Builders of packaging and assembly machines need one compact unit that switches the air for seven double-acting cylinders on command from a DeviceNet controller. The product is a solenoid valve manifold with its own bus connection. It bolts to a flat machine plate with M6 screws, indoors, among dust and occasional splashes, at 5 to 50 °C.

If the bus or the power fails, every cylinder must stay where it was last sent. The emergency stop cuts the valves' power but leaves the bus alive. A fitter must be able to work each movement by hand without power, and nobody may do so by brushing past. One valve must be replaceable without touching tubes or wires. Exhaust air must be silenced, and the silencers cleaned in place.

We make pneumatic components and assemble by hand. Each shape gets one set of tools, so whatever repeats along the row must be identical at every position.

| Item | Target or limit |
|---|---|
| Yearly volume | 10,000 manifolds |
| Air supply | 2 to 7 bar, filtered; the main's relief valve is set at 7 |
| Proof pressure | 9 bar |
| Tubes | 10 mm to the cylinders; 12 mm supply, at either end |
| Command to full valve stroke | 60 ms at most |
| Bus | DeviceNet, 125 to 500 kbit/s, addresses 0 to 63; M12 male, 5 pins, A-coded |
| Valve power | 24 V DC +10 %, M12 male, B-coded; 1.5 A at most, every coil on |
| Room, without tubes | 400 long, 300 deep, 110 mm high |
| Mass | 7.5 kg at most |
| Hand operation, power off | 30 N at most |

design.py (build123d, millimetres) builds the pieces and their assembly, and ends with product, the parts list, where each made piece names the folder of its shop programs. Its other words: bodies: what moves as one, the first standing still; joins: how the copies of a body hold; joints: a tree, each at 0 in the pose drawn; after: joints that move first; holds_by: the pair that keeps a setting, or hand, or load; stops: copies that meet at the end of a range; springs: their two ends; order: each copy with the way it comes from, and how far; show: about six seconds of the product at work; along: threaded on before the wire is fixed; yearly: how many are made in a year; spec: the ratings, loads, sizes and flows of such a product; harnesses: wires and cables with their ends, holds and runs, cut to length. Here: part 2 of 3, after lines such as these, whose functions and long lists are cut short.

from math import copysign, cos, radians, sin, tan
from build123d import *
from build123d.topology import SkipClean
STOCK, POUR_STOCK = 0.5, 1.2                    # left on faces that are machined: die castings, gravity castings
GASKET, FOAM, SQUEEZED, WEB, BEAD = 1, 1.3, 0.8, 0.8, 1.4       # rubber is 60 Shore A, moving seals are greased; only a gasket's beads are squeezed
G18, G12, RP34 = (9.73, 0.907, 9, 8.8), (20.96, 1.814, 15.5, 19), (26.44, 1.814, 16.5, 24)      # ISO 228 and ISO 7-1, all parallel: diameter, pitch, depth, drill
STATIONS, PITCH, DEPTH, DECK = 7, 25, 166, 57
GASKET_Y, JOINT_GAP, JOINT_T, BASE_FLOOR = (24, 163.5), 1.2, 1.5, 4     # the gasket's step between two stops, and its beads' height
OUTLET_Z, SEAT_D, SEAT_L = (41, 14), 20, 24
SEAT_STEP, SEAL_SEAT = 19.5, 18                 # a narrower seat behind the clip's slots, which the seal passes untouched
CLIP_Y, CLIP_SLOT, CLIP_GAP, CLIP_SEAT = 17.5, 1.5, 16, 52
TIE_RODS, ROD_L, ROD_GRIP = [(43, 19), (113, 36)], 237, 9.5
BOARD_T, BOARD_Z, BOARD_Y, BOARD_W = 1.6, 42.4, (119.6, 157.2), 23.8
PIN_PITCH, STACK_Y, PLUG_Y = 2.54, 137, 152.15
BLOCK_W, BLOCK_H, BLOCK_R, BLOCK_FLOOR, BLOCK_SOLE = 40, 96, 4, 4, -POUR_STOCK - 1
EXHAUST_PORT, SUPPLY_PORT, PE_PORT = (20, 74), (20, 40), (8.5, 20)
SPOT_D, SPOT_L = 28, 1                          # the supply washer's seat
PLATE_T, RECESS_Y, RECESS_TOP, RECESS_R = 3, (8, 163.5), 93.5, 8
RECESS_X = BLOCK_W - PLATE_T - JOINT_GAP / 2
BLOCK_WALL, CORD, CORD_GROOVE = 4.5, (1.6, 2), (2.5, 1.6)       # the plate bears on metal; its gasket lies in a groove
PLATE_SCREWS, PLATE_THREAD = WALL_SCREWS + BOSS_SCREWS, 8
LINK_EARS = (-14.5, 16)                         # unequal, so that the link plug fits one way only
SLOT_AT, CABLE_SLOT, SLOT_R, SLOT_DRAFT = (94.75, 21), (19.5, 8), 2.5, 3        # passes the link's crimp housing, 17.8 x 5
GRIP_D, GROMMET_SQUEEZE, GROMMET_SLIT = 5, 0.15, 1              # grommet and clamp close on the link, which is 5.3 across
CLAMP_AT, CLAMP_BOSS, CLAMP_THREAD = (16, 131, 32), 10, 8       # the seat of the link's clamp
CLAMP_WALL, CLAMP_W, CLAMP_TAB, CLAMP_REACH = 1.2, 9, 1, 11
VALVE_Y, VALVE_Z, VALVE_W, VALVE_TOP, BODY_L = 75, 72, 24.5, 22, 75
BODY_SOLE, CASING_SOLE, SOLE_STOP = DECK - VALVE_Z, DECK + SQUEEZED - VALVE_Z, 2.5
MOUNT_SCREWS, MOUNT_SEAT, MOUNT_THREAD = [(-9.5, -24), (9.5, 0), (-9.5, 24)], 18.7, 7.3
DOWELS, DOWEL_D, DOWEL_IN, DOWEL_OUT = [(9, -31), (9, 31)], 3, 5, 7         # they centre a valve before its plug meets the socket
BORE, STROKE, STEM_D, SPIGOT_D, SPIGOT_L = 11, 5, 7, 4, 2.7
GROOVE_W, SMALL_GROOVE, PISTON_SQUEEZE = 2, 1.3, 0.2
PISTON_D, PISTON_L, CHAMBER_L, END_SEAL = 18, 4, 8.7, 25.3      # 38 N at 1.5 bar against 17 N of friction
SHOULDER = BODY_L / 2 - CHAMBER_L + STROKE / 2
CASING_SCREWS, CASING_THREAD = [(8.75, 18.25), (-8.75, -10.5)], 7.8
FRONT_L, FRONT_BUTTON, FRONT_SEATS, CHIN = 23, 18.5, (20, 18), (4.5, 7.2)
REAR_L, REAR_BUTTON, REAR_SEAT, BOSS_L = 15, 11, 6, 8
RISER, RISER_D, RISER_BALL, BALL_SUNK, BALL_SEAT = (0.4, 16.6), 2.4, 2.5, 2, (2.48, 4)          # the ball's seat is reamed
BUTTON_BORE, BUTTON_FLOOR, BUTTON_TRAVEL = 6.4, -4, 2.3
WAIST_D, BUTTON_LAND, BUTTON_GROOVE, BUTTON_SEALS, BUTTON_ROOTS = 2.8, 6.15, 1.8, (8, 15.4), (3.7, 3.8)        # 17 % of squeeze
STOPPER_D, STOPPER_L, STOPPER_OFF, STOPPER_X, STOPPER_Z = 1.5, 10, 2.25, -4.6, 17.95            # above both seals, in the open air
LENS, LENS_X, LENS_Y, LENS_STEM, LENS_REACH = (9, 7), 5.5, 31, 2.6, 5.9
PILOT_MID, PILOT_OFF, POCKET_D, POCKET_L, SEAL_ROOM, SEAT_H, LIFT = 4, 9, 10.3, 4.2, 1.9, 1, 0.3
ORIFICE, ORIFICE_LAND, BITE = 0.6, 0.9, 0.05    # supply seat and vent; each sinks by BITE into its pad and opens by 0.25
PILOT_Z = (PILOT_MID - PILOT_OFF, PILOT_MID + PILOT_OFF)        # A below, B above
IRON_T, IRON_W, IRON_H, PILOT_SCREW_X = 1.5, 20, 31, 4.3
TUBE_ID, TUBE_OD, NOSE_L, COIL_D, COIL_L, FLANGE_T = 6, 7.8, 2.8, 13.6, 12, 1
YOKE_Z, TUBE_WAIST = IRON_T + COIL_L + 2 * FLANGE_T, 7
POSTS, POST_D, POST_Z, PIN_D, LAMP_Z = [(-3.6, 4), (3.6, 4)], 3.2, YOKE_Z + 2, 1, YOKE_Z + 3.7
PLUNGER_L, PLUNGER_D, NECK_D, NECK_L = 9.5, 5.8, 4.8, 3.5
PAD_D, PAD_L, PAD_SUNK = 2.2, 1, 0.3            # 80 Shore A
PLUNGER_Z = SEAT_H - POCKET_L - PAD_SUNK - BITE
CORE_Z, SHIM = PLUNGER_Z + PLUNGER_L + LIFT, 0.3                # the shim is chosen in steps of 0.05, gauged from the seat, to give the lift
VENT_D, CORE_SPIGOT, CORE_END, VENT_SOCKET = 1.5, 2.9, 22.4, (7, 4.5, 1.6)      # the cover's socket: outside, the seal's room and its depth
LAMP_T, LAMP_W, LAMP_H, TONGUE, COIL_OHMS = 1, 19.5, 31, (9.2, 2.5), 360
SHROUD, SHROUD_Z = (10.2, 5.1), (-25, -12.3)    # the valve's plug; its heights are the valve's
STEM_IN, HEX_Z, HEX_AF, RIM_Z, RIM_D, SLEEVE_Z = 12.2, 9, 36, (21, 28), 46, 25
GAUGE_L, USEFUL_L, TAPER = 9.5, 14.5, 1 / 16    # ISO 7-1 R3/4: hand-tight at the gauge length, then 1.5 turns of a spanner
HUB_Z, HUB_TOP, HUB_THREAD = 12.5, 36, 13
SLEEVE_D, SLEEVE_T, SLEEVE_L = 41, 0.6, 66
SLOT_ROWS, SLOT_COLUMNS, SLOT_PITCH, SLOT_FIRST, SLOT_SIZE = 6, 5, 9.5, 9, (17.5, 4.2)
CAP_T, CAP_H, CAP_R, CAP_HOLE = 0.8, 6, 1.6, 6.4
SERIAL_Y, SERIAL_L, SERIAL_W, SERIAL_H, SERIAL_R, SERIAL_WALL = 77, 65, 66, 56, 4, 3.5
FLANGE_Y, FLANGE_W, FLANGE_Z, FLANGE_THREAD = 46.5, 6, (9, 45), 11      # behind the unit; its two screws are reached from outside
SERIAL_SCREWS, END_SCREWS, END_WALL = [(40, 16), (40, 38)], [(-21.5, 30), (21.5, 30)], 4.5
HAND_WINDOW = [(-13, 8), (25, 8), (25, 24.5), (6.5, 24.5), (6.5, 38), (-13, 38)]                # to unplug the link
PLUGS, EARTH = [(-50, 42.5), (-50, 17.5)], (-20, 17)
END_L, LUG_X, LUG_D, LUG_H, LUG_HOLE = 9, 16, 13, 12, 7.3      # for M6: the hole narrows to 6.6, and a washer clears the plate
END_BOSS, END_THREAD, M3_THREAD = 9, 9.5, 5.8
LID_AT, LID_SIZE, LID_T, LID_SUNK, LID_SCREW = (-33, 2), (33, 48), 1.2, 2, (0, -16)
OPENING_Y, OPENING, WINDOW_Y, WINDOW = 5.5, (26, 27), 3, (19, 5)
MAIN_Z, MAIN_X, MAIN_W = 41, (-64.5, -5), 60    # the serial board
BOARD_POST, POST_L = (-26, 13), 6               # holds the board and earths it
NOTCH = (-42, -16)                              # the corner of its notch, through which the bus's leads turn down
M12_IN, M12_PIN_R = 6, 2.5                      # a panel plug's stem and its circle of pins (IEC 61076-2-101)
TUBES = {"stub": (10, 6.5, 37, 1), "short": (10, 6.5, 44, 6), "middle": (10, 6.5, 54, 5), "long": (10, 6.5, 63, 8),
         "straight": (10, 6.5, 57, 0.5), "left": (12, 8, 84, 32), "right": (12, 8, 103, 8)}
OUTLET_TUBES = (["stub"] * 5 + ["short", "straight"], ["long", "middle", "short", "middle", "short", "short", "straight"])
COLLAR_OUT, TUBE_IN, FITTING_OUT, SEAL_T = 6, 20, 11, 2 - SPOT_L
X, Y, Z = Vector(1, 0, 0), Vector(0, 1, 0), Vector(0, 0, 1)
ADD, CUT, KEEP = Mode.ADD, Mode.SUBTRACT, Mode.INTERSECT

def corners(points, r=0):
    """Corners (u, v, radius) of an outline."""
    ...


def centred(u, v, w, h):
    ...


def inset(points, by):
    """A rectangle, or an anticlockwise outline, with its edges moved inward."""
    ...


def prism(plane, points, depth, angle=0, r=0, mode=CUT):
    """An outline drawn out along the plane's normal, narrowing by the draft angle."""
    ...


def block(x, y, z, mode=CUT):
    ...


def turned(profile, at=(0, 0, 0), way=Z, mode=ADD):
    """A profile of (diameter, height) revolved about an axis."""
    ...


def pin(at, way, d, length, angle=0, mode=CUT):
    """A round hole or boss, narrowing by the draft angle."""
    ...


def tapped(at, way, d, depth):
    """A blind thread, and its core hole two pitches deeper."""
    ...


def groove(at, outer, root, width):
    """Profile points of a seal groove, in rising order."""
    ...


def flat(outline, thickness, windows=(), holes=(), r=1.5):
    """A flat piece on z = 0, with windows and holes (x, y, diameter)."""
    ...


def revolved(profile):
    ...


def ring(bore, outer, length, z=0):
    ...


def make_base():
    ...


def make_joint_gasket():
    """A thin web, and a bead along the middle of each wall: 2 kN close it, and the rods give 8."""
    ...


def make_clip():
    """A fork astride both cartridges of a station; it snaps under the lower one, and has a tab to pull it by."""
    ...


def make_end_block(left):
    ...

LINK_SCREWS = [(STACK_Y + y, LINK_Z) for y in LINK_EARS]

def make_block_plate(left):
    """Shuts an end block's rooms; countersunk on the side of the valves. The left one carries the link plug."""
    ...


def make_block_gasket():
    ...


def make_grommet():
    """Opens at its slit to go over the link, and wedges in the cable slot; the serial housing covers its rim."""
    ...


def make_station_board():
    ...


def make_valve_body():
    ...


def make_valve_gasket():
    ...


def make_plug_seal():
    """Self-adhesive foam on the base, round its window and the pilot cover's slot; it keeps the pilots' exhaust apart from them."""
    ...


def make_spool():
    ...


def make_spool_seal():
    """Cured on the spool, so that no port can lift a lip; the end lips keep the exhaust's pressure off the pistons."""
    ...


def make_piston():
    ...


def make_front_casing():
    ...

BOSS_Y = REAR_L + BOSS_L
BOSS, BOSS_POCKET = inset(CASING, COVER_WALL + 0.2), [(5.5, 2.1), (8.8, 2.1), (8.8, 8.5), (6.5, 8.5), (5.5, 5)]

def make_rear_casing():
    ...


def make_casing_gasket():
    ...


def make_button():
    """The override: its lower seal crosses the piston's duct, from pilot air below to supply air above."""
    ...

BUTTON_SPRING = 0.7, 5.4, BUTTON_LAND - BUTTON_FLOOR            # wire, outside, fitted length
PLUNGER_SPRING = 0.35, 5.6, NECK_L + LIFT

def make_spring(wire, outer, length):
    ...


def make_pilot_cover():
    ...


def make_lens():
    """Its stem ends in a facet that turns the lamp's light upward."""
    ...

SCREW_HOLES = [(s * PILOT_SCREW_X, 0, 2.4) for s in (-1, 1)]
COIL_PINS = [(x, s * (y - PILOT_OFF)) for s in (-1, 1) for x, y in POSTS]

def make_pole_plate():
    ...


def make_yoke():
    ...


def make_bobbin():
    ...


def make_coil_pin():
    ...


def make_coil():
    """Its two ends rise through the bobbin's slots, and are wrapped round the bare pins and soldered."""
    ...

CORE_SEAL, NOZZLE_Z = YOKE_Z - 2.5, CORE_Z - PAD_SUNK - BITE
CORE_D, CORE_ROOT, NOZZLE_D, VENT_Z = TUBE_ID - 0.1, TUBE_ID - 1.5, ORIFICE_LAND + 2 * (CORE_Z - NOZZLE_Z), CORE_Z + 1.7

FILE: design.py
CORE = [(ORIFICE, NOZZLE_Z), (ORIFICE_LAND, NOZZLE_Z), (NOZZLE_D, CORE_Z), (CORE_D, CORE_Z), *groove(CORE_SEAL, CORE_D, CORE_ROOT, SMALL_GROOVE),
        (CORE_D, YOKE_Z - SHIM), (CORE_SPIGOT, YOKE_Z - SHIM), (CORE_SPIGOT, CORE_END - 0.4), (CORE_SPIGOT - 0.4, CORE_END),
        (VENT_D, CORE_END), (VENT_D, VENT_Z), (ORIFICE, VENT_Z - 0.3)]


def make_core():
    return revolved(CORE)


def make_plunger():
    """Spent air passes round it, through nine times the orifice's area."""
    well, neck = PAD_SUNK + PAD_L, PLUNGER_L - NECK_L
    return revolved([(0, well), (PAD_D, well), (PAD_D, 0), (PLUNGER_D, 0), (PLUNGER_D, neck), (NECK_D, neck), (NECK_D, PLUNGER_L),
                     (PAD_D, PLUNGER_L), (PAD_D, PLUNGER_L - well), (0, PLUNGER_L - well)])


def make_plunger_seal():
    """Cured in each end of the plunger: one pad shuts the supply seat, the other the core's vent."""
    return ring(0, PAD_D, PAD_L, PAD_SUNK)


LAMP_OUTLINE = [(s * x, y, r) for s in (1, -1) for x, y, r in [
    (LAMP_W / 2, -LAMP_H / 2, 0), (LAMP_W / 2, LAMP_H / 2, 0), (TONGUE[0] / 2, LAMP_H / 2, 1), (TONGUE[0] / 2, LAMP_H / 2 + TONGUE[1], 0)][::s]]
VENT_HOLES = [(0, s * PILOT_OFF, CORE_SPIGOT + 0.4) for s in (-1, 1)]


def make_lamp_board():
    return flat(LAMP_OUTLINE, LAMP_T, holes=VENT_HOLES + [(x, y, 1.2) for x, y in COIL_PINS], r=0)


# ---- Silencer

def silencer_casting(stem=RP34[0] + 1.6):
    with BuildPart() as p:
        pin((0, 0, HEX_Z), -Z, stem, HEX_Z + STEM_IN, 1, ADD)
        corner = HEX_AF / 2 / cos(radians(30))
        prism(Plane.XY.offset(RIM_Z[0]), [(corner * sin(radians(60 * k)), corner * cos(radians(60 * k))) for k in range(6)], HEX_Z - RIM_Z[0], 1, 2, ADD)
        turned([(HEX_AF - 2, HEX_Z), (RIM_D, HEX_Z), (RIM_D, HEX_Z + 3.5)], mode=CUT)
        seat = SLEEVE_D + 0.3
        turned([(0, RIM_Z[0]), (RIM_D, RIM_Z[0]), (RIM_D, RIM_Z[0] + 2.5), (RIM_D - 0.2, RIM_Z[1] - 1.5), (RIM_D - 1.8, RIM_Z[1] - 1.3), (RIM_D - 2, RIM_Z[1]),
                (seat + 0.2, RIM_Z[1]), (seat, SLEEVE_Z), (0, SLEEVE_Z)])
        turned([(0, -STEM_IN), (20.5, -STEM_IN), (19.5, HUB_Z), (29, HUB_Z), (30, SLEEVE_Z), (0, SLEEVE_Z)], mode=CUT)
        pin((0, 0, HUB_Z), Z, 12.5, HUB_TOP - HUB_Z, 1.2, ADD)                       # hub and ribs
        for k in range(3):
            prism(Plane.XY.offset(HUB_Z).rotated((0, 0, 120 * k)), [(0, -1.5), (15.5, 1.5)], SLEEVE_Z - HUB_Z, 1.5, mode=ADD)
        pin((0, 0, HUB_Z), Z, 7.6, HUB_TOP - HUB_THREAD - HUB_Z, 2)
        pin((0, 0, HUB_TOP), -Z, 4.7, HUB_THREAD, 1.7)
    return p.part


def stem_d(length):
    """The taper thread's diameter, so far from its tip."""
    return RP34[0] + (length - GAUGE_L) * TAPER


STEM_L = STEM_IN + HEX_Z
STEM = [(stem_d(0) - 2.4, 0), (stem_d(1.2), 1.2), (stem_d(USEFUL_L), USEFUL_L), (stem_d(USEFUL_L), STEM_L - 1.5), (stem_d(USEFUL_L) + 2, STEM_L - 0.5)]


def make_silencer_base():
    with BuildPart() as p:
        add(silencer_casting())
        turned([*[(d, length - STEM_IN) for d, length in STEM], (STEM[-1][0], -STEM_IN)], mode=CUT)
        pin((0, 0, HUB_TOP), -Z, 6, HUB_THREAD)
    return p.part


def make_sleeve():
    """Slotted sheet, rolled; its wall is drawn hoop by hoop."""
    mean, rows = SLEEVE_D - SLEEVE_T, [SLOT_FIRST + k * SLOT_PITCH for k in range(SLOT_ROWS)]
    hoops = [0, *[z + s * SLOT_PITCH / 2 for z in rows for s in (0, 1)], SLEEVE_L]
    with SkipClean(), BuildPart() as p:
        with BuildSketch(Plane.XZ):
            add(Face(Wire.make_polygon([((mean + s * SLEEVE_T) / 2, z) for s in (1, -1) for z in hoops[::s]])), clean=False)
        revolve(clean=False)
        with BuildSketch(*[Plane.YZ.rotated((0, 0, (k + 0.5) * 360 / SLOT_COLUMNS)) for k in range(SLOT_COLUMNS)]):
            with Locations([(0, z) for z in rows]):
                SlotOverall(mean * sin(SLOT_SIZE[0] / mean), SLOT_SIZE[1])
        extrude(amount=SLEEVE_D, clean=False, mode=CUT)
    return p.part


def cup(d, depth, r):
    """A round with its top at z = 0 and a rounded upper edge."""
    with BuildPart() as p:
        pin((0, 0, 0), -Z, d, depth, mode=ADD)
        fillet(p.edges().sort_by(Axis.Z)[-1], r)
    return p.part


CAP_ID = SLEEVE_D + 0.4


def make_cap():
    with BuildPart() as p:
        add(Pos(0, 0, CAP_T) * cup(CAP_ID + 2 * CAP_T, CAP_H, CAP_R + CAP_T))
        add(cup(CAP_ID, CAP_H, CAP_R), mode=CUT)
        pin((0, 0, 0), Z, CAP_HOLE, CAP_T)
    return p.part


# ---- Serial unit

SERIAL = [(-SERIAL_W / 2, 0), (SERIAL_W / 2, SERIAL_H)]
FRAME_OUT, FRAME_IN, FRAME_R = inset(SERIAL, 1.4), inset(SERIAL, 4.6), 3                       # its gaskets
LID = centred(0, 0, *LID_SIZE)
LID_OPENING = centred(0, OPENING_Y, *OPENING)
LID_FRAME = inset(LID_OPENING, -3.1)


def lid_core():
    top = Plane((*LID_AT, SERIAL_H))
    prism(top, LID, -LID_T, 3, 2)
    prism(top, [(LID[0][0], LID_FRAME[0][1] - 0.4), LID[1]], -LID_SUNK, 3, 2)       # the gasket's room
    prism(top.offset(-LID_SUNK), LID_OPENING, -4, 3, 2)


def flange_holes():
    for y, z in SERIAL_SCREWS:
        pin((0, y, z), -X, 5, FLANGE_W + STOCK, 2)


def housing_casting():
    mouth, half, deep = Plane.YZ.offset(-SERIAL_L - STOCK), SERIAL_W / 2, SERIAL_L + STOCK - END_WALL
    with BuildPart() as p:
        prism(mouth, [(-half - 5, 0), (half, SERIAL_H + 5)], SERIAL_L + STOCK - SQUEEZED, 0.6, mode=ADD)
        block((-2 * SERIAL_L, 0), (-half, half), (0, SERIAL_H), KEEP)
        fillet([e for e in p.edges() if e.length > SERIAL_L - 1 and e.center().Z > SERIAL_H - 1 and abs(e.center().Y) > half - 1], SERIAL_R)
        prism(Plane.YZ.offset(-SQUEEZED), inset(FRAME_IN, 0.2), SQUEEZED, 5, 1.5, ADD)
        (a, b), (c, d) = inset(SERIAL, SERIAL_WALL)
        y = LID_AT[1] + LID_SCREW[1]
        prism(mouth, [(a, b), (c, b), (c, d), (y + 3, d), (y + 3, d - 5.5, 0.6), (y - 3, d - 5.5, 0.6), (y - 3, d), (a, d)], deep, 1.2, 2)
        wall = Plane.YZ.offset(-END_WALL)
        prism(wall, centred(a + 2, EARTH[1], 7, 7), EARTH[0], 1.2, 1, ADD)      # ribs keep the screws' holes blind
        prism(wall, centred(BOARD_POST[1], MAIN_Z - POST_L - 4, 9, 10), BOARD_POST[0], 1.2, 1, ADD)
        prism(mouth, [(-MAIN_W / 2 - 0.7, MAIN_Z - 0.6), (MAIN_W / 2 + 0.7, MAIN_Z + BOARD_T + 0.6)], deep, 0.5)
        prism(Plane.YZ, HAND_WINDOW, -END_WALL, 3, 3)
        prism(Plane.XZ.offset(1 - half), [(-FLANGE_W - STOCK, FLANGE_Z[0]), (0, FLANGE_Z[1])], half - 1 - FLANGE_Y, 1, mode=ADD)
        block((-1, 0), (half - 1, FLANGE_Y), (FLANGE_Z[0] + 1, FLANGE_Z[1] - 1), ADD)
        flange_holes()
        for y, z in END_SCREWS:
            prism(wall, centred(y + copysign(1.5, y), z, 15, 10), -3.5, 3, 3, ADD)
            pin((0, y, z), -X, 8, END_WALL, 3)
            pin((-END_WALL - 3.5, y, z), X, 4.8, 3.5, 3)
        lid_core()
        pin((EARTH[0], -half, EARTH[1]), -Y, 10, 1, 10, ADD)
    return p.part


def make_serial_housing():
    with BuildPart() as p:
        add(housing_casting())
        block((-SERIAL_L - 1, -SERIAL_L), (-SERIAL_W, SERIAL_W), (-1, SERIAL_H))
        for x, z in PLUGS:
            pin((x, -SERIAL_W / 2, z), Y, 12, 6)
        tapped((EARTH[0], -SERIAL_W / 2 - 1, EARTH[1]), Y, 3, M3_THREAD)
        tapped((LID_AT[0] + LID_SCREW[0], LID_AT[1] + LID_SCREW[1], SERIAL_H - LID_T), -Z, 3, M3_THREAD - LID_T)
        pin((*BOARD_POST, MAIN_Z - POST_L), Z, 10, 2)
        tapped((*BOARD_POST, MAIN_Z - POST_L), -Z, 3, M3_THREAD)
        for y, z in SERIAL_SCREWS:
            pin((-FLANGE_W, y, z), -X, 9, 1)
    return p.part


def end_recess():
    prism(Plane.YZ, inset(FRAME_OUT, -0.2), -SQUEEZED, 5, FRAME_R + 0.2)


def end_casting():
    half = SERIAL_W / 2
    with BuildPart() as p:
        prism(Plane.XY, [(-END_L - 0.4, -half - 0.3), (5, half + 0.3)], SERIAL_H, 0.6, mode=ADD)
        block((-2 * END_L, 0), (-SERIAL_W, SERIAL_W), (0, SERIAL_H), KEEP)
        fillet([e for e in p.edges() if e.center().Z > 1 and e.center().X < -1], SERIAL_R)
        for s in (-1, 1):
            pin((-LUG_X, s * half, 0), Z, LUG_D + 0.4, LUG_H, 1.5, ADD)
            prism(Plane.XY, [(-LUG_X, s * (half - LUG_D / 2)), (-END_L + 5, s * half)], LUG_H, 1.5, mode=ADD)
            pin((-LUG_X, s * half, LUG_H), -Z, LUG_HOLE, LUG_H, 1.5)
        end_recess()
        prism(Plane.YZ.offset(-SQUEEZED), inset(FRAME_IN, 0.2), 3 + SQUEEZED - END_L, 4, 2)
        for y, z in END_SCREWS:
            pin((3 - END_L, y, z), X, 9, END_L + END_BOSS - 3, 1.5, ADD)
    return p.part


def make_end_plate():
    with BuildPart() as p:
        add(end_casting())
        for y, z in END_SCREWS:
            tapped((END_BOSS, y, z), -X, 4, END_THREAD)
    return p.part


def make_serial_gasket():
    return flat(corners(FRAME_OUT, FRAME_R), FOAM, [FRAME_IN])


LID_X, LID_Y = inset(LID, 0.4)[1]
LID_OUTLINE = [(s * x, y, r) for s in (1, -1) for x, y, r in [(5.5, 1.7 - LID_Y, 0.6), (5.5, -LID_Y, 0.6), (LID_X, -LID_Y, 1.8), (LID_X, LID_Y, 1.8)][::s]]
LID_HOLES = [centred(0, WINDOW_Y, *WINDOW)], [(*LID_SCREW, 3.4)]


def make_lid():
    """Covers the address switches; the notch takes a fingernail."""
    return flat(LID_OUTLINE, LID_T, *LID_HOLES)


def make_lid_gasket():
    return flat(LID_FRAME, FOAM, [LID_OPENING], r=2)


def make_window():
    with BuildPart() as p:
        add(flat(centred(0, 0, WINDOW[0] - 0.3, WINDOW[1] - 0.3), LID_T))
        prism(Plane.XY, centred(0, 0, WINDOW[0] + 3, WINDOW[1] + 3), -1.2, r=2, mode=ADD)
    return p.part


MAIN_OUTLINE = [(MAIN_X[0], NOTCH[1]), (*NOTCH, 1), (NOTCH[0], -MAIN_W / 2), (MAIN_X[1], -MAIN_W / 2), (MAIN_X[1], MAIN_W / 2), (MAIN_X[0], MAIN_W / 2)]


def make_serial_board():
    return flat(MAIN_OUTLINE, BOARD_T, holes=[(*BOARD_POST, 3.2)], r=0)


# ---- Bought parts

def hexagon(z, af, length, mode):
    with BuildSketch(Plane.XY.offset(z)) as s:
        RegularPolygon(af / 2, 6, major_radius=False)
    extrude(s.sketch, length, mode=mode)


def make_screw(kind, d, length, head, high):
    with BuildPart() as p:
        if kind == "countersunk":
            turned([(0, -length), (d, -length), (d, -high), (head, 0), (0, 0)])
            hexagon(0, 2, -1.3, CUT)
            return p.part
        add(Pos(0, 0, high) * cup(head, high, high * (0.1 if kind == "cap" else 0.55)))
        pin((0, 0, 0), -Z, d, length, mode=ADD)
        if kind == "cap":
            hexagon(high, 0.8 * d, -0.55 * high, CUT)
        else:
            for a, b in ((0.27, 0.06), (0.06, 0.27)):
                block((-a * head, a * head), (-b * head, b * head), (0.4 * high, high))
    return p.part


def make_nut():
    with BuildPart() as p:
        hexagon(0, 8, 4.7, ADD)
        turned([(0, 4.7), (7.5, 4.7), (6.4, 6.2), (0, 6.2)])
        pin((0, 0, 0), Z, 5, 6.2)
    return p.part


def make_o_ring(seat, cord):
    """As fitted: seat is its mean diameter."""
    return Torus(seat / 2, cord / 2)


CARTRIDGE_SEAL = 1.8 - SEAT_L


def collar_seat(tube, face):
    """A fitting's inside from the tube's stop to its face: grab ring and seal, then the groove that keeps the collar."""
    return [(d, face + z) for d, z in [(tube, COLLAR_OUT - TUBE_IN), (tube, -10), (tube - 0.3, -9), (tube, -8), (tube, -4), (tube + 4.2, -4),
                                       (tube + 4.2, -2), (tube + 3, -2), (tube + 3, 0)]]


def make_cartridge():
    """Push-in cartridge for 10 mm tube; z runs outward from the base's face."""
    d, nose = SEAT_D - 0.1, SEAL_SEAT - 0.1
    return revolved([(8, -SEAT_L), (nose, -SEAT_L), *groove(CARTRIDGE_SEAL, nose, SEAL_SEAT - 2.5, GROOVE_W), (nose, 0.1 - SEAT_STEP), (d, 0.1 - SEAT_STEP),
                     *groove(-CLIP_Y, d, CLIP_GAP, 1.3), (d, 0), *collar_seat(10, 0)[::-1], (8, COLLAR_OUT - TUBE_IN)])


def make_collar(tube):
    """The release collar in its guide."""
    with BuildPart() as p:
        turned([(tube + 0.1, -3), (tube + 4, -3), (tube + 4, -2), (tube + 3, -2), (tube + 3, 0), (tube + 9, 0), (tube + 9, 2), (tube + 3, 2), (tube + 3, 3.7),
                (tube + 7.5, 3.7), (tube + 7.5, COLLAR_OUT), (tube + 0.1, COLLAR_OUT)])
        fillet([e for e in p.edges().filter_by(GeomType.CIRCLE) if e.radius > tube / 2 + 3 and e.center().Z > 1], 0.8)
    return p.part


def make_fitting():
    """Push-in fitting, G1/2 for 12 mm tube."""
    stop = FITTING_OUT + COLLAR_OUT - TUBE_IN
    with BuildPart() as p:
        hexagon(SEAL_T + 1, 22, FITTING_OUT - SEAL_T - 1, ADD)
        turned([(0, 0), (26, 0), (26, FITTING_OUT - 1.5), (21.5, FITTING_OUT), (0, FITTING_OUT)], mode=KEEP)
        turned([(0, -9), (G12[0], -9), (G12[0], SEAL_T), (24.5, SEAL_T), (24.5, SEAL_T + 1), (0, SEAL_T + 1)])
        turned([(0, -9), (10, -9), (10, stop), *collar_seat(12, FITTING_OUT), (0, FITTING_OUT)], mode=CUT)
    return p.part


PE_STEM, PE_BORE, PE_SLEEVE, PE_ROOM = 6, 6, 10, (4, 17)        # the room holds the porous element


def make_pilot_silencer():
    """G1/8, for the pilots' exhaust; its slotted cap unscrews from the front and frees the element."""
    low, high = PE_ROOM
    with BuildPart() as p:
        hexagon(0, 13, low, ADD)
        turned([(0, -PE_STEM), (G18[0], -PE_STEM), (G18[0], 0), (12.6, 0), (12.6, high - 0.6), (12, high - 0.6), (12, high - 0.2), (12.6, high - 0.2),
                (12.6, high + 3), (0, high + 3)])
        turned([(0, -PE_STEM), (PE_BORE, -PE_STEM), (PE_BORE, low), (PE_SLEEVE, low), (PE_SLEEVE, high), (0, high)], mode=CUT)
        for a, b in ((2, 7), (7, 2)):
            block((-a, a), (-b, b), (low + 2, high - 2))
        block((-7, 7), (-0.6, 0.6), (high + 1.5, high + 3))
    return p.part


def make_tube(d, bore, reach, droop):
    """Runs toward -y from the front face."""
    collar = COLLAR_OUT + (FITTING_OUT if d > 10 else 0)
    with BuildPart() as p:
        with BuildLine(Plane.YZ):
            straight = Line((TUBE_IN - collar, 0), (-collar - 1, 0))
            TangentArc(straight @ 1, (-reach, -droop), tangent=(-1, 0))
        with BuildSketch(Plane.XZ.offset(collar - TUBE_IN)):
            Circle(d / 2)
            Circle(bore / 2, mode=CUT)
        sweep()
    return p.part


M12_PINS = [(M12_PIN_R * cos(radians(a)), M12_PIN_R * sin(radians(a))) for a in range(45, 360, 90)] + [(0, 0)]


def make_m12_plug(keys):
    """IEC 61076-2-101: M12x1 outside a cup of 8.2, five pins of 1, one in the middle and four on a circle of 5, at 45 degrees to the key. keys: its ribs, from and to."""
    with BuildPart() as p:
        turned([(0, -M12_IN), (12, -M12_IN), (12, 0.75), (14.5, 0.75), (14.5, 0), (15.5, 0), (15.5, 3), (14.5, 3.5), (12, 3.5),
                (12, 12.5), (11, 13), (8.2, 13), (8.2, 4), (0, 4)])
        for x, y in M12_PINS:
            pin((x, y, 4), Z, 1, 6.5, mode=ADD)
        for key in keys:
            block(key, (3.3, 4.3), (4, 12), ADD)
    return p.part


def make_dowel():
    length = DOWEL_IN + DOWEL_OUT
    return revolved([(0, 0), (DOWEL_D - 0.6, 0), (DOWEL_D, 0.3), (DOWEL_D, length - 0.3), (DOWEL_D - 0.6, length), (0, length)])


def make_stopper():
    """A slotted spring pin, as pressed in."""
    with BuildPart() as p:
        add(ring(STOPPER_D - 0.6, STOPPER_D + 0.06, STOPPER_L))
        block((-0.1, 0.1), (0, STOPPER_D), (0, STOPPER_L))
    return p.part


def make_post():
    with BuildPart() as p:
        hexagon(0, 5.5, POST_L, ADD)
        pin((0, 0, 0), -Z, 3, 5, mode=ADD)
        pin((0, 0, POST_L), -Z, 3, 4.5)
    return p.part


CLAMP_EYE = (-CLAMP_REACH, GRIP_D / 2 + CLAMP_WALL)


def make_cable_clamp():
    """A rubber-lined P-clip, as drawn shut; its origin is under its screw."""
    with BuildPart() as p:
        prism(Plane.XY, [(-CLAMP_W / 2, -CLAMP_REACH), (CLAMP_W / 2, -CLAMP_REACH), (CLAMP_W / 2, CLAMP_W / 2, 3), (-CLAMP_W / 2, CLAMP_W / 2, 3)], CLAMP_TAB, mode=ADD)
        for d, mode in ((GRIP_D + 2 * CLAMP_WALL, ADD), (GRIP_D, CUT)):
            pin((-CLAMP_W / 2, *CLAMP_EYE), X, d, CLAMP_W, mode=mode)
        pin((0, 0, 0), Z, 4.3, CLAMP_TAB)
    return p.part


HEADER_W, HEADER_H, SOCKET_L, TAIL = 8 * PIN_PITCH, 2 * PIN_PITCH, 8.5, 5.5


def header_pins(x, length, size, mode):
    with BuildSketch(Plane.YZ.offset(x)) as s:
        with Locations((0, PIN_PITCH)), GridLocations(PIN_PITCH, PIN_PITCH, 8, 2):
            Rectangle(size, size)
    extrude(s.sketch, length, mode=mode)


def make_stack_socket():
    with BuildPart() as p:
        block((0, SOCKET_L), (-HEADER_W / 2, HEADER_W / 2), (0, HEADER_H), ADD)
        header_pins(0, TAIL + 0.5, 0.6, CUT)
    return p.part


def make_stack_plug():
    with BuildPart() as p:
        block((-PIN_PITCH, 0), (-HEADER_W / 2, HEADER_W / 2), (0, HEADER_H), ADD)
        header_pins(0, TAIL, 0.64, ADD)
    return p.part


EARS_X, EARS_L = RECESS_X - BLOCK_W + 0.1, 8


def make_link_plug():
    """The link's end: a pin header that reaches through the plate, with two threaded ears behind it."""
    with BuildPart() as p:
        add(make_stack_plug())
        block((EARS_X, 0), (-HEADER_W / 2, HEADER_W / 2), (0, HEADER_H), ADD)
        prism(Plane.YZ.offset(EARS_X), [(LINK_EARS[0] - 3.5, PIN_PITCH - 4), (LINK_EARS[1] + 3.5, PIN_PITCH + 4)], -EARS_L, r=3, mode=ADD)
        for y in LINK_EARS:
            pin((EARS_X, y, PIN_PITCH), -X, 3, EARS_L)
    return p.part


def make_valve_socket():
    with BuildPart() as p:
        block((-1.5 * PIN_PITCH, 1.5 * PIN_PITCH), (-PIN_PITCH / 2, PIN_PITCH / 2), (0, 7.5), ADD)
        for k in (-1, 0, 1):
            prism(Plane.XY.offset(7.5), centred(k * PIN_PITCH, 0, 0.6, 0.6), -5)
    return p.part


def make_valve_plug():
    """Its pins stand back in a shroud, whose mouth gathers the socket."""
    with BuildPart() as p:
        prism(Plane.XY, centred(0, 0, *SHROUD), SHROUD_Z[1] - SHROUD_Z[0], mode=ADD)
        prism(Plane.XY, centred(0, 0, 3 * PIN_PITCH + 1.9, PIN_PITCH + 1.9), 0.7, 45)
        prism(Plane.XY, centred(0, 0, 3 * PIN_PITCH + 0.5, PIN_PITCH + 0.5), 6)
        for k in (-1, 0, 1):
            prism(Plane.XY.offset(6), centred(k * PIN_PITCH, 0, 0.64, 0.64), -5, mode=ADD)
    return p.part


# ---- Places

def toward(at, way):
    """Sets a piece's z axis along a way."""
    return Plane(at, x_dir=Y if abs(way.X) else X, z_dir=way).location


WIDTH = 2 * BLOCK_W + STATIONS * PITCH
STATION_X = [BLOCK_W + (k + 0.5) * PITCH for k in range(STATIONS)]
SIDES = [(0, 1), (WIDTH, -1)]                   # each end block's outer face, and the way inward
FRONT_Y, REAR_Y = -BODY_L / 2, BODY_L / 2
BUTTON_Y, IRON_Y = (REAR_Y + REAR_BUTTON, FRONT_Y - FRONT_BUTTON), REAR_Y + BOSS_Y
PISTON_AT = [toward((0, STROKE / 2 + s * SHOULDER, 0), s * Y) for s in (-1, 1)]
IRON_AT = toward((0, IRON_Y, PILOT_MID), Y)
PILOT_AT = [toward((0, IRON_Y, z), Y) * Rot(0, 0, a) for z, a in zip(PILOT_Z, (180, 0))]
OUTLET_AT = [toward((0, 0, z), -Y) for z in OUTLET_Z]
SILENCER_AT = [toward((x + s * EXHAUST_PORT[0], 0, EXHAUST_PORT[1]), -Y) for x, s in SIDES]
PE_AT = [toward((x + s * PE_PORT[0], 0, PE_PORT[1]), -Y) for x, s in SIDES]
SUPPLY_AT = [(x + s * SUPPLY_PORT[0], 0, SUPPLY_PORT[1]) for x, s in SIDES]
PLATE_X = [x + s * (RECESS_X + PLATE_T / 2) for x, s in SIDES]
SERIAL_AT, CAP_Z, BOARD_TOP = Pos(0, SERIAL_Y, 0), SLEEVE_Z + SLEEVE_L + 0.7, BOARD_Z + BOARD_T
LID_PLACE = SERIAL_AT * Pos(*LID_AT, SERIAL_H - LID_T)
CLAMP_PLACE, GROMMET_PLACE = toward(CLAMP_AT, X), toward((0, *SLOT_AT), X)
PLUG_AT = [SERIAL_AT * toward((x, -SERIAL_W / 2, z), -Y) for x, z in PLUGS]
TUBE_AT = {kind: [(x, 0, z) for z, row in zip(OUTLET_Z, OUTLET_TUBES) for x, k in zip(STATION_X, row) if k == kind] for kind in TUBES}


def bases(piece, *places):
    return [Pos(x, 0, 0) * place * piece for x in STATION_X for place in places or [Pos()]]


def valves(piece, *places):
    return bases(piece, *[Pos(0, VALVE_Y, VALVE_Z) * place for place in places or [Pos()]])


def pilots(piece, *heights):
    return valves(piece, *[at * Pos(z) for at in PILOT_AT for z in heights or [(0, 0, 0)]])


def upright(piece, thickness, *middles):
    return [toward((x - thickness / 2, 0, 0), X) * piece for x in middles]


def copies(piece, places):
    return [place * piece for place in places]


if __name__ == "__main__":
    button, lens = make_button(), make_lens()
    assembly = Compound(children=[
        Pos() * make_end_block(True),  # Left block-1
        Pos(WIDTH, 0, 0) * make_end_block(False),  # Right block-1
        *upright(make_block_gasket(), CORD[1], *[x + s * (RECESS_X - CORD_GROOVE[1] / 2) for x, s in SIDES]),  # Block gasket
        *upright(make_block_plate(True), PLATE_T, PLATE_X[0]),  # Left plate
        *upright(make_block_plate(False), PLATE_T, PLATE_X[1]),  # Right plate
        *copies(make_screw("countersunk", 3, 10, 6.72, 1.86), [toward((x + s * (PLATE_T / 2 - 0.04), y, z), s * X) for x, (_, s) in zip(PLATE_X, SIDES) for y, z in PLATE_SCREWS]
                + [toward((PLATE_X[0] + PLATE_T / 2 - 0.04, y, z), X) for y, z in LINK_SCREWS]),  # Plate screw
        *copies(ring(0, 5, ROD_L, -ROD_L), [toward((RECESS_X - ROD_GRIP + ROD_L, y, z), X) for y, z in TIE_RODS]),  # Tie rod
        *copies(ring(5.3, 10, 1), [toward((WIDTH, y, z), X) for y, z in TIE_RODS]),  # Rod washer
        *copies(make_nut(), [toward((WIDTH + 1, y, z), X) for y, z in TIE_RODS]),  # Rod nut
        *upright(make_joint_gasket(), JOINT_T, *[BLOCK_W + k * PITCH for k in range(STATIONS + 1)]),  # Joint gasket
        *bases(make_base()),  # Base
        *bases(make_dowel(), *[Pos(x, VALVE_Y + y, DECK - DOWEL_IN) for x, y in DOWELS]),  # Dowel
        *bases(make_cartridge(), *OUTLET_AT),  # Cartridge
        *bases(make_collar(10), *OUTLET_AT),  # Outlet collar
        *bases(make_o_ring(SEAL_SEAT - 1.25, 1.5), *[at * Pos(0, 0, CARTRIDGE_SEAL) for at in OUTLET_AT]),  # Cartridge seal
        *bases(make_clip(), Pos(0, CLIP_Y, 0)),  # Clip
        *bases(make_station_board(), Pos(0, 0, BOARD_Z)),  # Station board
        *bases(make_stack_socket(), Pos(-PITCH / 2 + 0.1, STACK_Y, BOARD_TOP)),  # Stack socket
        *bases(make_stack_plug(), Pos(PITCH / 2 - 0.1, STACK_Y, BOARD_TOP)),  # Stack plug
        *bases(make_valve_socket(), Pos(0, PLUG_Y, BOARD_TOP)),  # Valve socket
        *valves(make_valve_gasket(), Pos(0, 0, BODY_SOLE - 0.1)),  # Valve gasket
        *bases(make_plug_seal(), Pos(0, 0, DECK)),  # Plug seal
        *valves(make_valve_body()),  # Valve body
        *valves(make_screw("cap", 3, 40, 5.5, 3), *[Pos(x, y, MOUNT_SEAT) for x, y in MOUNT_SCREWS]),  # Valve screw
        *valves(make_spool(), toward((0, STROKE / 2, 0), Y)),  # Spool
        *valves(make_spool_seal(), toward((0, STROKE / 2, 0), Y)),  # Spool seal
        *valves(make_piston(), *PISTON_AT),  # Piston
        *valves(make_o_ring(PISTON_D - 1.5 + PISTON_SQUEEZE, 1.5), *[at * Pos(0, 0, PISTON_L / 2) for at in PISTON_AT]),  # Piston seal

        *valves(make_casing_gasket(), *[toward((0, s * (REAR_Y + SQUEEZED / 2) + GASKET / 2, 0), -Y) for s in (-1, 1)]),  # Casing gasket
        *valves(make_front_casing(), Pos(0, FRONT_Y, 0)),  # Front casing
        *valves(make_rear_casing(), Pos(0, REAR_Y, 0)),  # Rear casing
        *valves(make_screw("pan", 2.5, 25, 5, 2.1), *[toward((x, FRONT_Y - seat, z), -Y) for (x, z), seat in zip(CASING_SCREWS, FRONT_SEATS)]),  # Front screw
        *valves(make_screw("cap", 2.5, 12, 4.5, 2.5), *[toward((x, REAR_Y + REAR_SEAT, z), Y) for x, z in CASING_SCREWS]),  # Rear screw
        *valves(Sphere(RISER_BALL / 2), Pos(RISER[0], REAR_Y + RISER[1], BOSS[1][1] - BALL_SUNK)),  # Riser plug
        *valves(button, Pos(0, BUTTON_Y[0], 0)),  # Orange button
        *valves(button, Pos(0, BUTTON_Y[1], 0)),  # Green button
        *valves(make_o_ring(BUTTON_BORE - 1.4, 1.5), *[Pos(0, y, z) for y in BUTTON_Y for z in BUTTON_SEALS]),  # Button seal
        *valves(make_spring(*BUTTON_SPRING), *[Pos(0, y, BUTTON_FLOOR) for y in BUTTON_Y]),  # Button spring
        *valves(make_stopper(), *[toward((STOPPER_X, y + s * STOPPER_OFF, STOPPER_Z), X) for y, s in zip(BUTTON_Y, (-1, 1))]),  # Stopper
        *valves(make_pole_plate(), IRON_AT),  # Pole plate
        *valves(make_yoke(), IRON_AT * Pos(0, 0, YOKE_Z)),  # Yoke
        *valves(make_screw("pan", 2.2, 22, 4.2, 1.83), *[IRON_AT * Pos(x, y, YOKE_Z + IRON_T) for x, y, _ in SCREW_HOLES]),  # Pilot screw
        *pilots(make_bobbin()),  # Bobbin
        *pilots(make_coil(), (0, 0, IRON_T + FLANGE_T)),  # Coil
        *pilots(make_coil_pin(), *[(x, y, 0) for x, y in POSTS]),  # Coil pin
        *pilots(make_core()),  # Core
        *pilots(make_o_ring(TUBE_ID - 0.7, 1), (0, 0, CORE_SEAL)),  # Core seal
        *pilots(ring(3, 6, SHIM), (0, 0, YOKE_Z - SHIM)),  # Core shim
        *pilots(make_o_ring((TUBE_OD + POCKET_D) / 2, 1.5), (0, 0, -SEAL_ROOM / 2)),  # Pilot seal
        *pilots(make_plunger(), (0, 0, PLUNGER_Z)),  # Plunger
        *pilots(make_plunger_seal(), (0, 0, PLUNGER_Z), (0, 0, PLUNGER_Z + PLUNGER_L - PAD_L - 2 * PAD_SUNK)),  # Plunger seal
        *pilots(make_spring(*PLUNGER_SPRING), (0, 0, CORE_Z - PLUNGER_SPRING[2])),  # Plunger spring
        *valves(make_lamp_board(), IRON_AT * Pos(0, 0, LAMP_Z)),  # Lamp board
        *valves(make_valve_plug(), Pos(0, PLUG_Y - VALVE_Y, SHROUD_Z[0])),  # Valve plug
        *pilots(make_o_ring((CORE_SPIGOT + VENT_SOCKET[1]) / 2, 1), (0, 0, LAMP_Z + LAMP_T + 1)),  # Vent seal
        *valves(make_pilot_cover(), Pos(0, REAR_Y + REAR_L, 0)),  # Pilot cover
        *valves(lens, Pos(LENS_X, REAR_Y + REAR_L + LENS_Y, VALVE_TOP - 0.24)),  # Orange lens
        *valves(lens, Pos(-LENS_X, REAR_Y + REAR_L + LENS_Y, VALVE_TOP - 0.24)),  # Green lens
        *copies(make_silencer_base(), SILENCER_AT),  # Silencer base
        *copies(ring(31, 38, CAP_Z - SLEEVE_Z), [at * Pos(0, 0, SLEEVE_Z) for at in SILENCER_AT]),  # Silencer element
        *copies(ring(6.4, 10, CAP_Z - HUB_TOP), [at * Pos(0, 0, HUB_TOP) for at in SILENCER_AT]),  # Silencer spacer
        *copies(make_sleeve(), [at * Pos(0, 0, SLEEVE_Z) * Rot(0, 0, -90) for at in SILENCER_AT]),  # Silencer sleeve
        *copies(make_cap(), [at * Pos(0, 0, CAP_Z) for at in SILENCER_AT]),  # Silencer cap
        *copies(ring(6.4, 12, 1.6), [at * Pos(0, 0, CAP_Z + CAP_T) for at in SILENCER_AT]),  # Silencer washer
        *copies(make_screw("pan", 6, 70, 12, 4.6), [at * Pos(0, 0, CAP_Z + CAP_T + 1.6) for at in SILENCER_AT]),  # Silencer screw
        *copies(ring(21.2, 26, SEAL_T + SPOT_L, -SPOT_L), [toward(at, -Y) for at in SUPPLY_AT]),  # Supply washer
        *copies(make_fitting(), [toward(at, -Y) for at in SUPPLY_AT]),  # Supply fitting
        *copies(make_collar(12), [toward(at, -Y) * Pos(0, 0, FITTING_OUT) for at in SUPPLY_AT]),  # Supply collar
        *copies(make_pilot_silencer(), PE_AT),  # Pilot silencer
        *copies(ring(PE_BORE, PE_SLEEVE - 0.2, PE_ROOM[1] - PE_ROOM[0], PE_ROOM[0]), PE_AT),  # Pilot silencer element
        Pos(SUPPLY_AT[0]) * make_tube(*TUBES["left"]),  # Left supply tube-1
        Pos(SUPPLY_AT[1]) * make_tube(*TUBES["right"]),  # Right supply tube-1
        *copies(make_tube(*TUBES["stub"]), map(Pos, TUBE_AT["stub"])),  # Stub tube
        *copies(make_tube(*TUBES["short"]), map(Pos, TUBE_AT["short"])),  # Short tube
        *copies(make_tube(*TUBES["middle"]), map(Pos, TUBE_AT["middle"])),  # Middle tube
        *copies(make_tube(*TUBES["long"]), map(Pos, TUBE_AT["long"])),  # Long tube
        *copies(make_tube(*TUBES["straight"]), map(Pos, TUBE_AT["straight"])),  # Straight tube
        SERIAL_AT * make_serial_housing(),  # Serial housing-1
        SERIAL_AT * Pos(-SERIAL_L, 0, 0) * make_end_plate(),  # End plate-1
        *[SERIAL_AT * g for g in upright(make_serial_gasket(), FOAM, -SQUEEZED / 2, -SERIAL_L - SQUEEZED / 2)],  # Serial gasket
        *copies(make_screw("cap", 4, 16, 7, 4), [SERIAL_AT * toward((-FLANGE_W, y, z), -X) for y, z in SERIAL_SCREWS]),  # Serial screw
        *copies(make_screw("cap", 4, 60, 7, 4), [SERIAL_AT * toward((-END_WALL, y, z), X) for y, z in END_SCREWS]),  # End screw
        SERIAL_AT * Pos(0, 0, MAIN_Z) * make_serial_board(),  # Serial board-1
        SERIAL_AT * Pos(*BOARD_POST, MAIN_Z - POST_L) * make_post(),  # Board post-1
        SERIAL_AT * Pos(*BOARD_POST, MAIN_Z + BOARD_T) * make_screw("pan", 3, 5, 5.6, 2.4),  # Board screw-1
        PLUG_AT[0] * make_m12_plug([(-0.6, 0.6)]),  # M12 plug-1
        PLUG_AT[1] * make_m12_plug([(-1.7, -0.7), (0.7, 1.7)]),  # Power plug-1
        *copies(make_o_ring(13, 1), [at * Pos(0, 0, 0.375) for at in PLUG_AT]),  # M12 seal
        SERIAL_AT * toward((EARTH[0], -SERIAL_W / 2 - 1, EARTH[1]), -Y) * make_screw("cap", 3, 5, 5.5, 3),  # Earth screw-1
        Pos(BLOCK_W - 0.1, STACK_Y, BOARD_TOP) * make_link_plug(),  # Link plug-1
        CLAMP_PLACE * make_cable_clamp(),  # Cable clamp-1
        CLAMP_PLACE * Pos(0, 0, CLAMP_TAB) * make_screw("cap", 4, 8, 7, 4),  # Clamp screw-1
        GROMMET_PLACE * make_grommet(),  # Grommet-1
        LID_PLACE * Pos(0, 0, -(FOAM + SQUEEZED) / 2) * make_lid_gasket(),  # Lid gasket-1
        LID_PLACE * make_lid(),  # Lid-1
        LID_PLACE * Pos(0, WINDOW_Y, 0) * make_window(),  # Lamp window-1
        LID_PLACE * Pos(*LID_SCREW, LID_T) * make_screw("pan", 3, 5, 5.6, 2.4),  # Lid screw-1
    ])


# ---- The product

def made(folder, material, finish, **more):
    return {"folder": folder, "material": material, "finish": finish, **more}


def thread(male, d, pitch, start, end):
    return {"male": male, "d": d, "pitch": pitch, "from": list(start), "to": list(end)}


def of(piece, k, each=1):
    """The copies of a piece at station k, counted from 0."""
    return [f"{piece}-{k * each + j + 1}" for j in range(each)]


def every(piece, count):
    return of(piece, 0, count)


def put(names, way=Z, travel=60, **more):
    return {"put": names, "from": list(way), "travel": travel, **more}


def built(name, steps, way, travel):
    return [{"group": name, "steps": steps}, put(["@" + name], way, travel)]


def spot(k, x, y, z):
    """A point of valve k."""
    return [STATION_X[k] + x, VALVE_Y + y, VALVE_Z + z]


def valve_steps(k):
    def casing_steps(name, j, colour):
        button = [put(of(colour, k)), put(of("Button seal", k, 4)[2 * j:2 * j + 2], in_place="opened")]
        return [put(of(name, k)), put([of("Button spring", k, 2)[j]], Z, 30), *built(f"{colour} {k + 1}", button, Z, 25), put([of("Stopper", k, 2)[j]], -X, 20)]

    front, rear = ([of(piece, k, 2)[j] for piece in ("Piston", "Piston seal", "Casing gasket")] for j in (0, 1))
    plungers = [built(f"plunger {n + 1}", [put(of("Plunger", n)), put(of("Plunger seal", n, 2), in_place="poured")], -Y, 20) for n in (2 * k, 2 * k + 1)]
    cores = [built(f"core {n + 1}", [put([f"Core-{n + 1}"]), put([f"Core seal-{n + 1}"], in_place="opened")], Y, 15) for n in (2 * k, 2 * k + 1)]
    coils = [step for j, n in enumerate((2 * k, 2 * k + 1)) for step in built(f"coil {n + 1}", [
        put([f"Bobbin-{n + 1}"]), put(of("Coil pin", n, 2), Y, 10), put([f"Coil-{n + 1}"], in_place="wound"), *cores[j],
        put([f"Plunger spring-{n + 1}"], -Y, 20), *plungers[j]], Y, 25)]
    return [put(of("Valve body", k)),
            *built(f"spool {k + 1}", [put(of("Spool", k)), put(of("Spool seal", k), in_place="poured")], Y, 75),
            *built(f"front piston {k + 1}", [put(front[:1]), put(front[1:2], in_place="opened")], -Y, 15),
            *built(f"rear piston {k + 1}", [put(rear[:1]), put(rear[1:2], in_place="opened")], Y, 15),
            put(front[2:], -Y, 5), *built(f"front {k + 1}", casing_steps("Front casing", 1, "Green button"), -Y, 10), put(of("Front screw", k, 2), -Y, 30),
            put(rear[2:], Y, 5), *built(f"rear {k + 1}", casing_steps("Rear casing", 0, "Orange button") + [put(of("Riser plug", k), Z, 10)], Y, 10),
            put(of("Rear screw", k, 2), Y, 30), put(of("Pilot seal", k, 2), Y, 5), put(of("Pole plate", k), Y, 5), *coils,
            put(of("Core shim", k, 2), Y, 5), put(of("Yoke", k), Y, 25), put(of("Pilot screw", k, 2), Y, 25),
            *built(f"lamps {k + 1}", [put(of("Lamp board", k)), put(of("Valve plug", k), -Y, 5)], Y, 10),
            put(of("Vent seal", k, 2), Y, 5), put(of("Pilot cover", k), Y, 40), put(of("Orange lens", k) + of("Green lens", k), Z, 10)]


def base_steps(k):
    cartridges = [step for n in (2 * k + 1, 2 * k + 2) for step in built(f"cartridge {n}", [
        put([f"Cartridge-{n}", f"Outlet collar-{n}"]), put([f"Cartridge seal-{n}"], in_place="opened")], -Y, 30)]
    board = [put(of("Station board", k)), put(of("Stack socket", k) + of("Stack plug", k) + of("Valve socket", k), Z, 10)]
    return [put(of("Base", k)), put(of("Dowel", k, 2), Z, 10), *cartridges, put(of("Clip", k), Z, 55), *built(f"board {k + 1}", board, X, 30)]


def plate_steps(j, plate, way):
    return [put([f"Block gasket-{j + 1}"], way, 15), *plate, put(of("Plate screw", j, len(PLATE_SCREWS)), way, 15)]


def serial_steps():
    return [put(["Serial housing-1"]), put(["Board post-1"], Z, 30),
            put(["Serial board-1"], -X, 65), put(["Board screw-1"], Z, 20),
            put(every("M12 seal", 2), -Y, 5), put(["M12 plug-1", "Power plug-1", "Earth screw-1"], -Y, 10),
            *built("lid", [put(["Lid-1"]), put(["Lamp window-1", "Lid gasket-1"], -Z, 8)], Z, 10), put(["Lid screw-1"], Z, 10),
            put(["Serial gasket-1"], X, 5), put(["Serial gasket-2"], -X, 5), put(["End plate-1"], -X, 15), put(every("End screw", 2), X, 65)]


def silencer_steps(n):
    return [put([f"Silencer {piece}-{n}"], -Y, 90) for piece in ("base", "spacer", "element", "sleeve", "cap", "washer", "screw")]


def point(place, *at):
    return list((place * Pos(*at)).position)


def m12_leads(name, plug, place, ref, leads, way):
    """A panel plug's own leads go through its hole with their contacts crimped on; then the housing is fitted, and plugged in from the open end."""
    return {"name": name, "after": plug,
            "ends": {"m12": {"on": plug, "by": "lead", "at": point(place, 0, 0, -M12_IN), "out": list(Y),
                             "pins": {str(pin): point(place, *M12_PINS[pin - 1], -M12_IN) for _, pin, _, _ in leads}},
                     "board": {"board": "Serial board-1", "ref": ref, "fitted_in_place": True}},
            "runs": [{"via": ["m12", *way, "board"], "cover": "twisted"}],
            "wires": [[net, f"m12.{pin}", f"board.{n}", f"AWG24 {colour}", amps] for n, (net, pin, colour, amps) in enumerate(leads, 1)]}


ALL, COILS = range(STATIONS), range(2 * STATIONS)
CAST, POURED, RESIN, PAINT, IVORY, RUBBER = "aluminium A380", "aluminium A356", "PBT-GF30", "#d6d5c8 paint", "#dcdcc8 plastic", ("rubber NBR", "black rubber")
ORANGE, GREEN = "#f0480f plastic", "#3c9c46 plastic"
OUTLET, SUPPLY = "push-in cartridge for 10 mm tube, 10 bar", "push-in fitting G1/2 for 12 mm tube, 10 bar"
PE_SILENCER = "silencer G1/8 with a slotted screw cap and a loose porous polyethylene element"
SEATED_TUBES = [(f"{kind.title()} tube-{n + 1}", f"Cartridge-{2 * STATION_X.index(x) + OUTLET_Z.index(z) + 1}")
                for kind in TUBES for n, (x, _, z) in enumerate(TUBE_AT[kind])]
SEATED_TUBES += [("Left supply tube-1", "Supply fitting-1"), ("Right supply tube-1", "Supply fitting-2")]
BUTTONS = [(f"button {'AB'[j]}{k + 1}", k, j) for k in ALL for j in (0, 1)]
PLUNGERS = [(f"pilot {'AB'[j]}{k + 1}", k, j) for k in ALL for j in (0, 1)]
LINK_COPIES = [f"Plate screw-{2 * len(PLATE_SCREWS) + n}" for n in (1, 2)]

# Wiring
COIL_AMPS = 0.075                               # at 26.4 V; the supply's wires are sized for all fourteen coils at once
BUS_LEADS = [("SHIELD", 1, "grey", 0), ("BUS_24V", 2, "red", 0.1), ("GND", 3, "black", 0.1), ("CAN_H", 4, "white", 0.05), ("CAN_L", 5, "blue", 0.05)]     # net, M12 pin, colour, amps
POWER_LEADS = [("VALVE_24V", 1, "brown", 1.1), ("VALVE_0V", 3, "blue", 1.1)]
STATION_COLOURS = ("brown", "orange", "blue", "violet", "grey", "white", "black")
LINK_WIRES = [(f"OUT{n + 1}", STATION_COLOURS[n // 2], COIL_AMPS) for n in COILS] + [("+24V", "red", STATIONS * COIL_AMPS)] * 2
BUS_WAY = [60, [-50, 59, 36], [-50, 62, 24], [-55, 67, 16], [-60, 72, 23]]       # free length, and where the fitter leads it
POWER_WAY = [45, [-48, 59, 14], [-42, 65, 14], [-38, 66, 21]]
PLATE_LOOP = [125, [17, 134, 48], [12, 123, 60], [12, 136, 73], [14, 152, 61], [18, 152, 36]]     # lets the plate be held off while the link plug is screwed to it
ALLEY_WAY = [48, [20, 111, 21], [16, 99, 21]]
SERVICE_LOOP = [110, [-22, 98, 18], [-37, 97, 14], [-42, 84, 11], [-27, 75, 11], [-13, 75, 18]]      # lets the serial unit be held off while the link is plugged in

product = {
    "name": "DeviceNet solenoid valve manifold", "yearly": 10000,
    "pieces": {
        "Left block": made("left_block", POURED, PAINT), "Right block": made("right_block", POURED, PAINT),
        "Left plate": made("left_plate", "aluminium 5052-H32", "black paint"), "Right plate": made("right_plate", "aluminium 5052-H32", "black paint"),
        "Block gasket": made("block_gasket", *RUBBER), "Joint gasket": made("joint_gasket", *RUBBER), "Grommet": made("grommet", *RUBBER),
        "Base": made("base", CAST, PAINT), "Clip": made("clip", "stainless steel 304", "stainless steel"),
        "Station board": made("station_board", "FR4", "green plastic"),
        "Valve body": made("valve_body", CAST, "#dcdcc8 paint"), "Valve gasket": made("valve_gasket", *RUBBER), "Plug seal": made("plug_seal", "foam", "black rubber"),
        "Spool": made("spool", "aluminium 6061-T6", "aluminium"), "Spool seal": made("spool_seal", *RUBBER), "Piston": made("piston", "acetal (POM)", "white plastic"),
        "Front casing": made("front_casing", RESIN, IVORY), "Rear casing": made("rear_casing", RESIN, IVORY), "Casing gasket": made("casing_gasket", *RUBBER),
        "Orange button": made("button", "acetal (POM)", ORANGE), "Green button": made("button", "acetal (POM)", GREEN),
        "Button spring": made("button_spring", "stainless steel 304", "stainless steel"),
        "Pole plate": made("pole_plate", "steel DC01", "zinc steel"), "Yoke": made("yoke", "steel DC01", "zinc steel"),
        "Bobbin": made("bobbin", RESIN, "black plastic"), "Coil": made("coil", "copper winding", "copper"),
        "Core": made("core", "stainless steel 430", "stainless steel"), "Plunger": made("plunger", "stainless steel 430", "stainless steel"),
        "Plunger seal": made("plunger_seal", "rubber FKM", "black rubber"), "Plunger spring": made("plunger_spring", "stainless steel 304", "stainless steel"),
        "Lamp board": made("lamp_board", "FR4", "green plastic"), "Pilot cover": made("pilot_cover", "PC-ABS", "#4b4d4c plastic"),
        "Orange lens": made("lens", "PC", "#c85a28 plastic"), "Green lens": made("lens", "PC", "#2a6a3c plastic"),
        "Silencer base": made("silencer_base", "zinc", "#8c9094 paint", threads=[thread(True, *RP34[:2], (0, 0, -STEM_IN), (0, 0, USEFUL_L - STEM_IN))]),
        "Silencer sleeve": made("silencer_sleeve", "steel DC01", "zinc steel"), "Silencer cap": made("silencer_cap", "steel DC01", "zinc steel"),
        "Serial housing": made("serial_housing", CAST, PAINT), "End plate": made("end_plate", CAST, PAINT), "Serial gasket": made("serial_gasket", "foam", "black rubber"),
        "Serial board": made("serial_board", "FR4", "green plastic"), "Lid": made("lid", "galvanised steel DX51D", "#dddcd2 paint"),
        "Lid gasket": made("lid_gasket", "foam", "black rubber"), "Lamp window": made("lamp_window", "PC", "#303434 plastic"),
